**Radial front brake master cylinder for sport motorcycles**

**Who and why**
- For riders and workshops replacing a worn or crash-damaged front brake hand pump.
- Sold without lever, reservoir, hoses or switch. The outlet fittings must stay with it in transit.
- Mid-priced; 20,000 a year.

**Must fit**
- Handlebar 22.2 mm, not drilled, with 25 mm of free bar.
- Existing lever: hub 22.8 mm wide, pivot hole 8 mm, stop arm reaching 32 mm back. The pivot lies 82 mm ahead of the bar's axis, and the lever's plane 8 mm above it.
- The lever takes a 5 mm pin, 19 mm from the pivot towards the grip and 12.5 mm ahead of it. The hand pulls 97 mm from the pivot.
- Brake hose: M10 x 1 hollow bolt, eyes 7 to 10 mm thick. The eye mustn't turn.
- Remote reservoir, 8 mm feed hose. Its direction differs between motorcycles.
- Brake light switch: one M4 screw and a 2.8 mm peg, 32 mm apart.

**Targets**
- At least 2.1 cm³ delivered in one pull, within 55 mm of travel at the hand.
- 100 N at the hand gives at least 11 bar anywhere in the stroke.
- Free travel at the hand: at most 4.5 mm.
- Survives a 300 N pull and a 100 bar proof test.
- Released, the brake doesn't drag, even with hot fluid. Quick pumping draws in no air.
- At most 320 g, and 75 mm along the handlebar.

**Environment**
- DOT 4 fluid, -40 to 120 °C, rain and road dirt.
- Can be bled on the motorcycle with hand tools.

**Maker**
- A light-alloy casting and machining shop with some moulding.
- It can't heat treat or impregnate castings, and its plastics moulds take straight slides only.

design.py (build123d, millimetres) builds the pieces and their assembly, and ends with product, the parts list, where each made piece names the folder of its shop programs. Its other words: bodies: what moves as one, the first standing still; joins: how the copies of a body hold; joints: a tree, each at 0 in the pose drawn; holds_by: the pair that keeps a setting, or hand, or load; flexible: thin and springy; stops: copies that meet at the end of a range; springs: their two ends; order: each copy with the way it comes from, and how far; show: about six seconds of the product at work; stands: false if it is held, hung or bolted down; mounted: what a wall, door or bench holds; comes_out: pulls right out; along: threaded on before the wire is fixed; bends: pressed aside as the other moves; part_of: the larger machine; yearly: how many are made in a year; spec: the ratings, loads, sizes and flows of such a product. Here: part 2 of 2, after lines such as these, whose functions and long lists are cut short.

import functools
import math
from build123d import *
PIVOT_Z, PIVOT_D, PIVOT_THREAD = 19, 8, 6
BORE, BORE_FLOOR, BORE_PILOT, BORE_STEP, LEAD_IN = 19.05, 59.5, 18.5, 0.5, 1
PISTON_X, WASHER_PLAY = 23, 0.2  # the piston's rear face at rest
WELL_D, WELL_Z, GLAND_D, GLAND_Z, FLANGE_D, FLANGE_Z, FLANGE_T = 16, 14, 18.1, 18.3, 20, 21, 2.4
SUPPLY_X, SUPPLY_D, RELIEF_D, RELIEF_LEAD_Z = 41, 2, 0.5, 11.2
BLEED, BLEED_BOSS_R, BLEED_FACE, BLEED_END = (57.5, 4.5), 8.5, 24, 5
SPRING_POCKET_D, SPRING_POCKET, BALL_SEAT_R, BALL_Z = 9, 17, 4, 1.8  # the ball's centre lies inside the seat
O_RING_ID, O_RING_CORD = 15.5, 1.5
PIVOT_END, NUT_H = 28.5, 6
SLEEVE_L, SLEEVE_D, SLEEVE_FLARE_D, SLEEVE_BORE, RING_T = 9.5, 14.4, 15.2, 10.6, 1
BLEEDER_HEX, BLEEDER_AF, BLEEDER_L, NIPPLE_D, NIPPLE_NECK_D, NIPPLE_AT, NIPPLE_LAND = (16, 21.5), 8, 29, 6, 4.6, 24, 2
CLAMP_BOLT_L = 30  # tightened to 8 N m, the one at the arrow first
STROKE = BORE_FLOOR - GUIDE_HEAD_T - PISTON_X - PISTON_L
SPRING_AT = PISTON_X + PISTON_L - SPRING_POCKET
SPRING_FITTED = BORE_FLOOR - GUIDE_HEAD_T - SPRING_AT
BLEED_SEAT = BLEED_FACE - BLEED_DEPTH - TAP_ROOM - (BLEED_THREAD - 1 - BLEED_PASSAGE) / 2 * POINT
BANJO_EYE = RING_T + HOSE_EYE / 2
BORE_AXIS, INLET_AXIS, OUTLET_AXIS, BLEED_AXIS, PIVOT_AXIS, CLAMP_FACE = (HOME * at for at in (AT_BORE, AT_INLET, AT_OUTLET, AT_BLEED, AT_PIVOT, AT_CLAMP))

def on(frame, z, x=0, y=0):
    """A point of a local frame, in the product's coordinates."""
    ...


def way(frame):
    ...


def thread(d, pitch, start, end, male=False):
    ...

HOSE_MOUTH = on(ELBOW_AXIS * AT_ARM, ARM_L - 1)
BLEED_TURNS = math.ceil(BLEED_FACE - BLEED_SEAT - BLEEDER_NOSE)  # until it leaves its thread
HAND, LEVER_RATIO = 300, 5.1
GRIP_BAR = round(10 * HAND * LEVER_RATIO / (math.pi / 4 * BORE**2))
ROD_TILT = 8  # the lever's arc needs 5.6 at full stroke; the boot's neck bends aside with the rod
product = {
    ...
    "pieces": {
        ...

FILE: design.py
        "Clamp bolt": {"bought": f"ISO7380 M6x{CLAMP_BOLT_L}", "finish": "zinc steel"},
        "Lock nut": {"bought": "nylon-insert lock nut DIN 985 M6", "material": "steel, class 8", "finish": "blackened steel", "grams": 2.4,
                     "threads": [thread(PIVOT_THREAD, 1, [0, 0, 0], [0, 0, NUT_H - 0.6])]},
        "Piston circlip": {"bought": "bore circlip DIN 472 22 x 1, groove 23 x 1.1", "material": "spring steel", "finish": "blackened spring steel", "grams": 1, "flexible": True},

        "Inlet circlip": {"bought": "bore circlip DIN 472 20 x 1, groove 21 x 1.1", "material": "spring steel", "finish": "blackened spring steel", "grams": 0.9, "flexible": True},
        "Rod snap ring": {"bought": "round wire snap ring DIN 7993 B8, in a bore 8, wire 0.8", "material": "spring steel", "finish": "steel, oiled", "grams": 0.09, "flexible": True},
        "Inlet O-ring": {"bought": f"ORING {O_RING_ID}x{O_RING_CORD}", "material": "rubber EPDM", "finish": "black rubber"},
        "Sealing ring": {"bought": "flat sealing ring DIN 7603 10 x 14 x 1, aluminium, for M10", "material": "aluminium, annealed", "finish": "aluminium", "grams": 0.2},
    },
    "part_of": "motorcycle front brake",
    "stands": False,
    "mounted": ["Body-1"],
    "bodies": {"housing": ["Body-1"], "piston": ["Piston-1", "Cup-1", "Cup-2", "Return spring-1", "Rod snap ring-1"], "rod": ["Push rod-1"], "elbow": ["Inlet elbow-1"], "bleeder": ["Bleed screw-1", "Bleed cap-1"]},
    "joins": [["Boot-1", "Body-1", "snap"], ["Dust cover-1", "Body-1", "press"], ["Bleed cap-1", "Bleed screw-1", "snap"]],
    "joints": [
        {"name": "stroke", "type": "slide", "on": "housing", "moves": "piston", "at": on(BORE_AXIS, PISTON_X), "axis": way(BORE_AXIS), "range": [0, STROKE]},
        {"name": "rod", "type": "ball", "on": "piston", "moves": "rod", "at": on(BORE_AXIS, PISTON_X + BALL_Z), "axis": way(BORE_AXIS), "range": [-ROD_TILT, ROD_TILT], "holds_by": ["Boot-1", "Push rod-1"]},
        {"name": "swivel", "type": "hinge", "on": "housing", "moves": "elbow", "at": on(INLET_AXIS, FLANGE_Z), "axis": way(INLET_AXIS), "holds_by": ["Inlet O-ring-1", "Inlet elbow-1"]},
        {"name": "bleed", "type": "screw", "on": "housing", "moves": "bleeder", "at": on(BLEED_AXIS, BLEED_FACE), "axis": way(BLEED_AXIS), "pitch": 1, "range": [0, 360 * BLEED_TURNS], "comes_out": True},
    ],
    "stops": [{"joint": "stroke", "at": 0, "between": ["Piston-1", "Stop washer-1"]}, {"joint": "stroke", "at": STROKE, "between": ["Piston-1", "Spring guide-1"]},
              {"joint": "bleed", "at": 0, "between": ["Bleed screw-1", "Body-1"]}],
    "springs": [{"copy": "Return spring-1", "from": ["piston", on(BORE_AXIS, SPRING_AT)], "to": ["housing", on(BORE_AXIS, SPRING_AT + SPRING_FITTED)]}],
    "bends": [["Boot-1", "Push rod-1"]],
    "order": [
        {"put": ["Body-1"]},
        {"group": "piston set", "steps": [{"put": ["Piston-1"]}, {"put": ["Cup-1"], "from": [-1, 0, 0], "travel": 10}, {"put": ["Cup-2"], "from": [1, 0, 0], "travel": 10},
                                          *({"put": [name], "from": [-1, 0, 0], "travel": 40} for name in ("Push rod-1", "Rod snap ring-1")),
                                          {"put": ["Return spring-1"], "from": [1, 0, 0], "travel": 20}, {"put": ["Spring guide-1"], "from": [1, 0, 0], "travel": 20}]},
        {"put": ["@piston set"], "from": [-1, 0, 0], "travel": 60},
        *({"put": [name], "from": [-1, 0, 0], "travel": 40} for name in ("Stop washer-1", "Piston circlip-1", "Boot-1")),
        {"put": ["Inlet O-ring-1"], "from": [0, 0, 1], "travel": 15},
        {"put": ["Inlet elbow-1"], "from": [0, 0, 1], "travel": 20},
        {"put": ["Inlet circlip-1"], "path": [[0, 0, 7], [0, 25, 0]]},  # it is threaded over the arm and round the bend
        {"put": ["Dust cover-1"], "along": "Inlet elbow-1"},
        {"put": ["Bleed screw-1"], "from": way(BLEED_AXIS), "travel": 20},
        {"put": ["Bleed cap-1"], "from": way(BLEED_AXIS), "travel": 20},
        {"group": "outlet set", "steps": [{"put": ["Banjo bolt-1"]}, *({"put": [name], "from": [-v for v in way(OUTLET_AXIS)], "travel": 25} for name in ("Sealing ring-2", "Sleeve-1", "Sealing ring-1"))]},
        {"put": ["@outlet set"], "from": way(OUTLET_AXIS), "travel": 25},
        {"put": ["Pivot bolt-1"], "from": way(PIVOT_AXIS), "travel": 50},
        {"put": ["Lock nut-1"], "from": [0, -1, 0], "travel": 15},
        {"put": ["Clamp cap-1"], "from": way(CLAMP_FACE), "travel": 20},
        {"put": ["Clamp bolt-1", "Clamp bolt-2"], "from": way(CLAMP_FACE), "travel": 35},
    ],
    "show": [{"move": {"stroke": STROKE}, "seconds": 1}, {"move": {"stroke": 0}, "seconds": 0.6}, {"move": {"swivel": 50, "bleed": 180}, "seconds": 1.2},
             {"move": {"stroke": STROKE}, "seconds": 1}, {"move": {"swivel": 0, "bleed": 0}, "seconds": 1.2}, {"move": {"stroke": 0}, "seconds": 0.6}],
    "spec": {
        "grams": 290,
        "mates": [["Body-1", "M10x1"]],
        "loads": [{"in": "Body-1", "bar": 100}, {"joint": "stroke", "newtons": HAND * LEVER_RATIO},
                  {"on": "Pivot bolt-1", "newtons": HAND * (LEVER_RATIO - 1), "way": [-1, 0, 0], "at": on(PIVOT_AXIS, 0)}],
        "flows": [
            {"of": "glycol brake fluid DOT 4", "bar": GRIP_BAR, "in": HOSE_MOUTH, "out": on(OUTLET_AXIS, 2 * RING_T + SLEEVE_L - BANJO_EYE), "open": {"stroke": 0}, "shut": {"stroke": 3}, "bore": RELIEF_D},
            {"of": "glycol brake fluid DOT 4", "bar": GRIP_BAR, "in": on(BORE_AXIS, BORE_FLOOR - 5, y=7), "out": on(BLEED_AXIS, BLEED_SEAT + BLEEDER_L - 1), "open": {"bleed": 180}, "shut": {"bleed": 0}, "bore": 1}],
    },
}
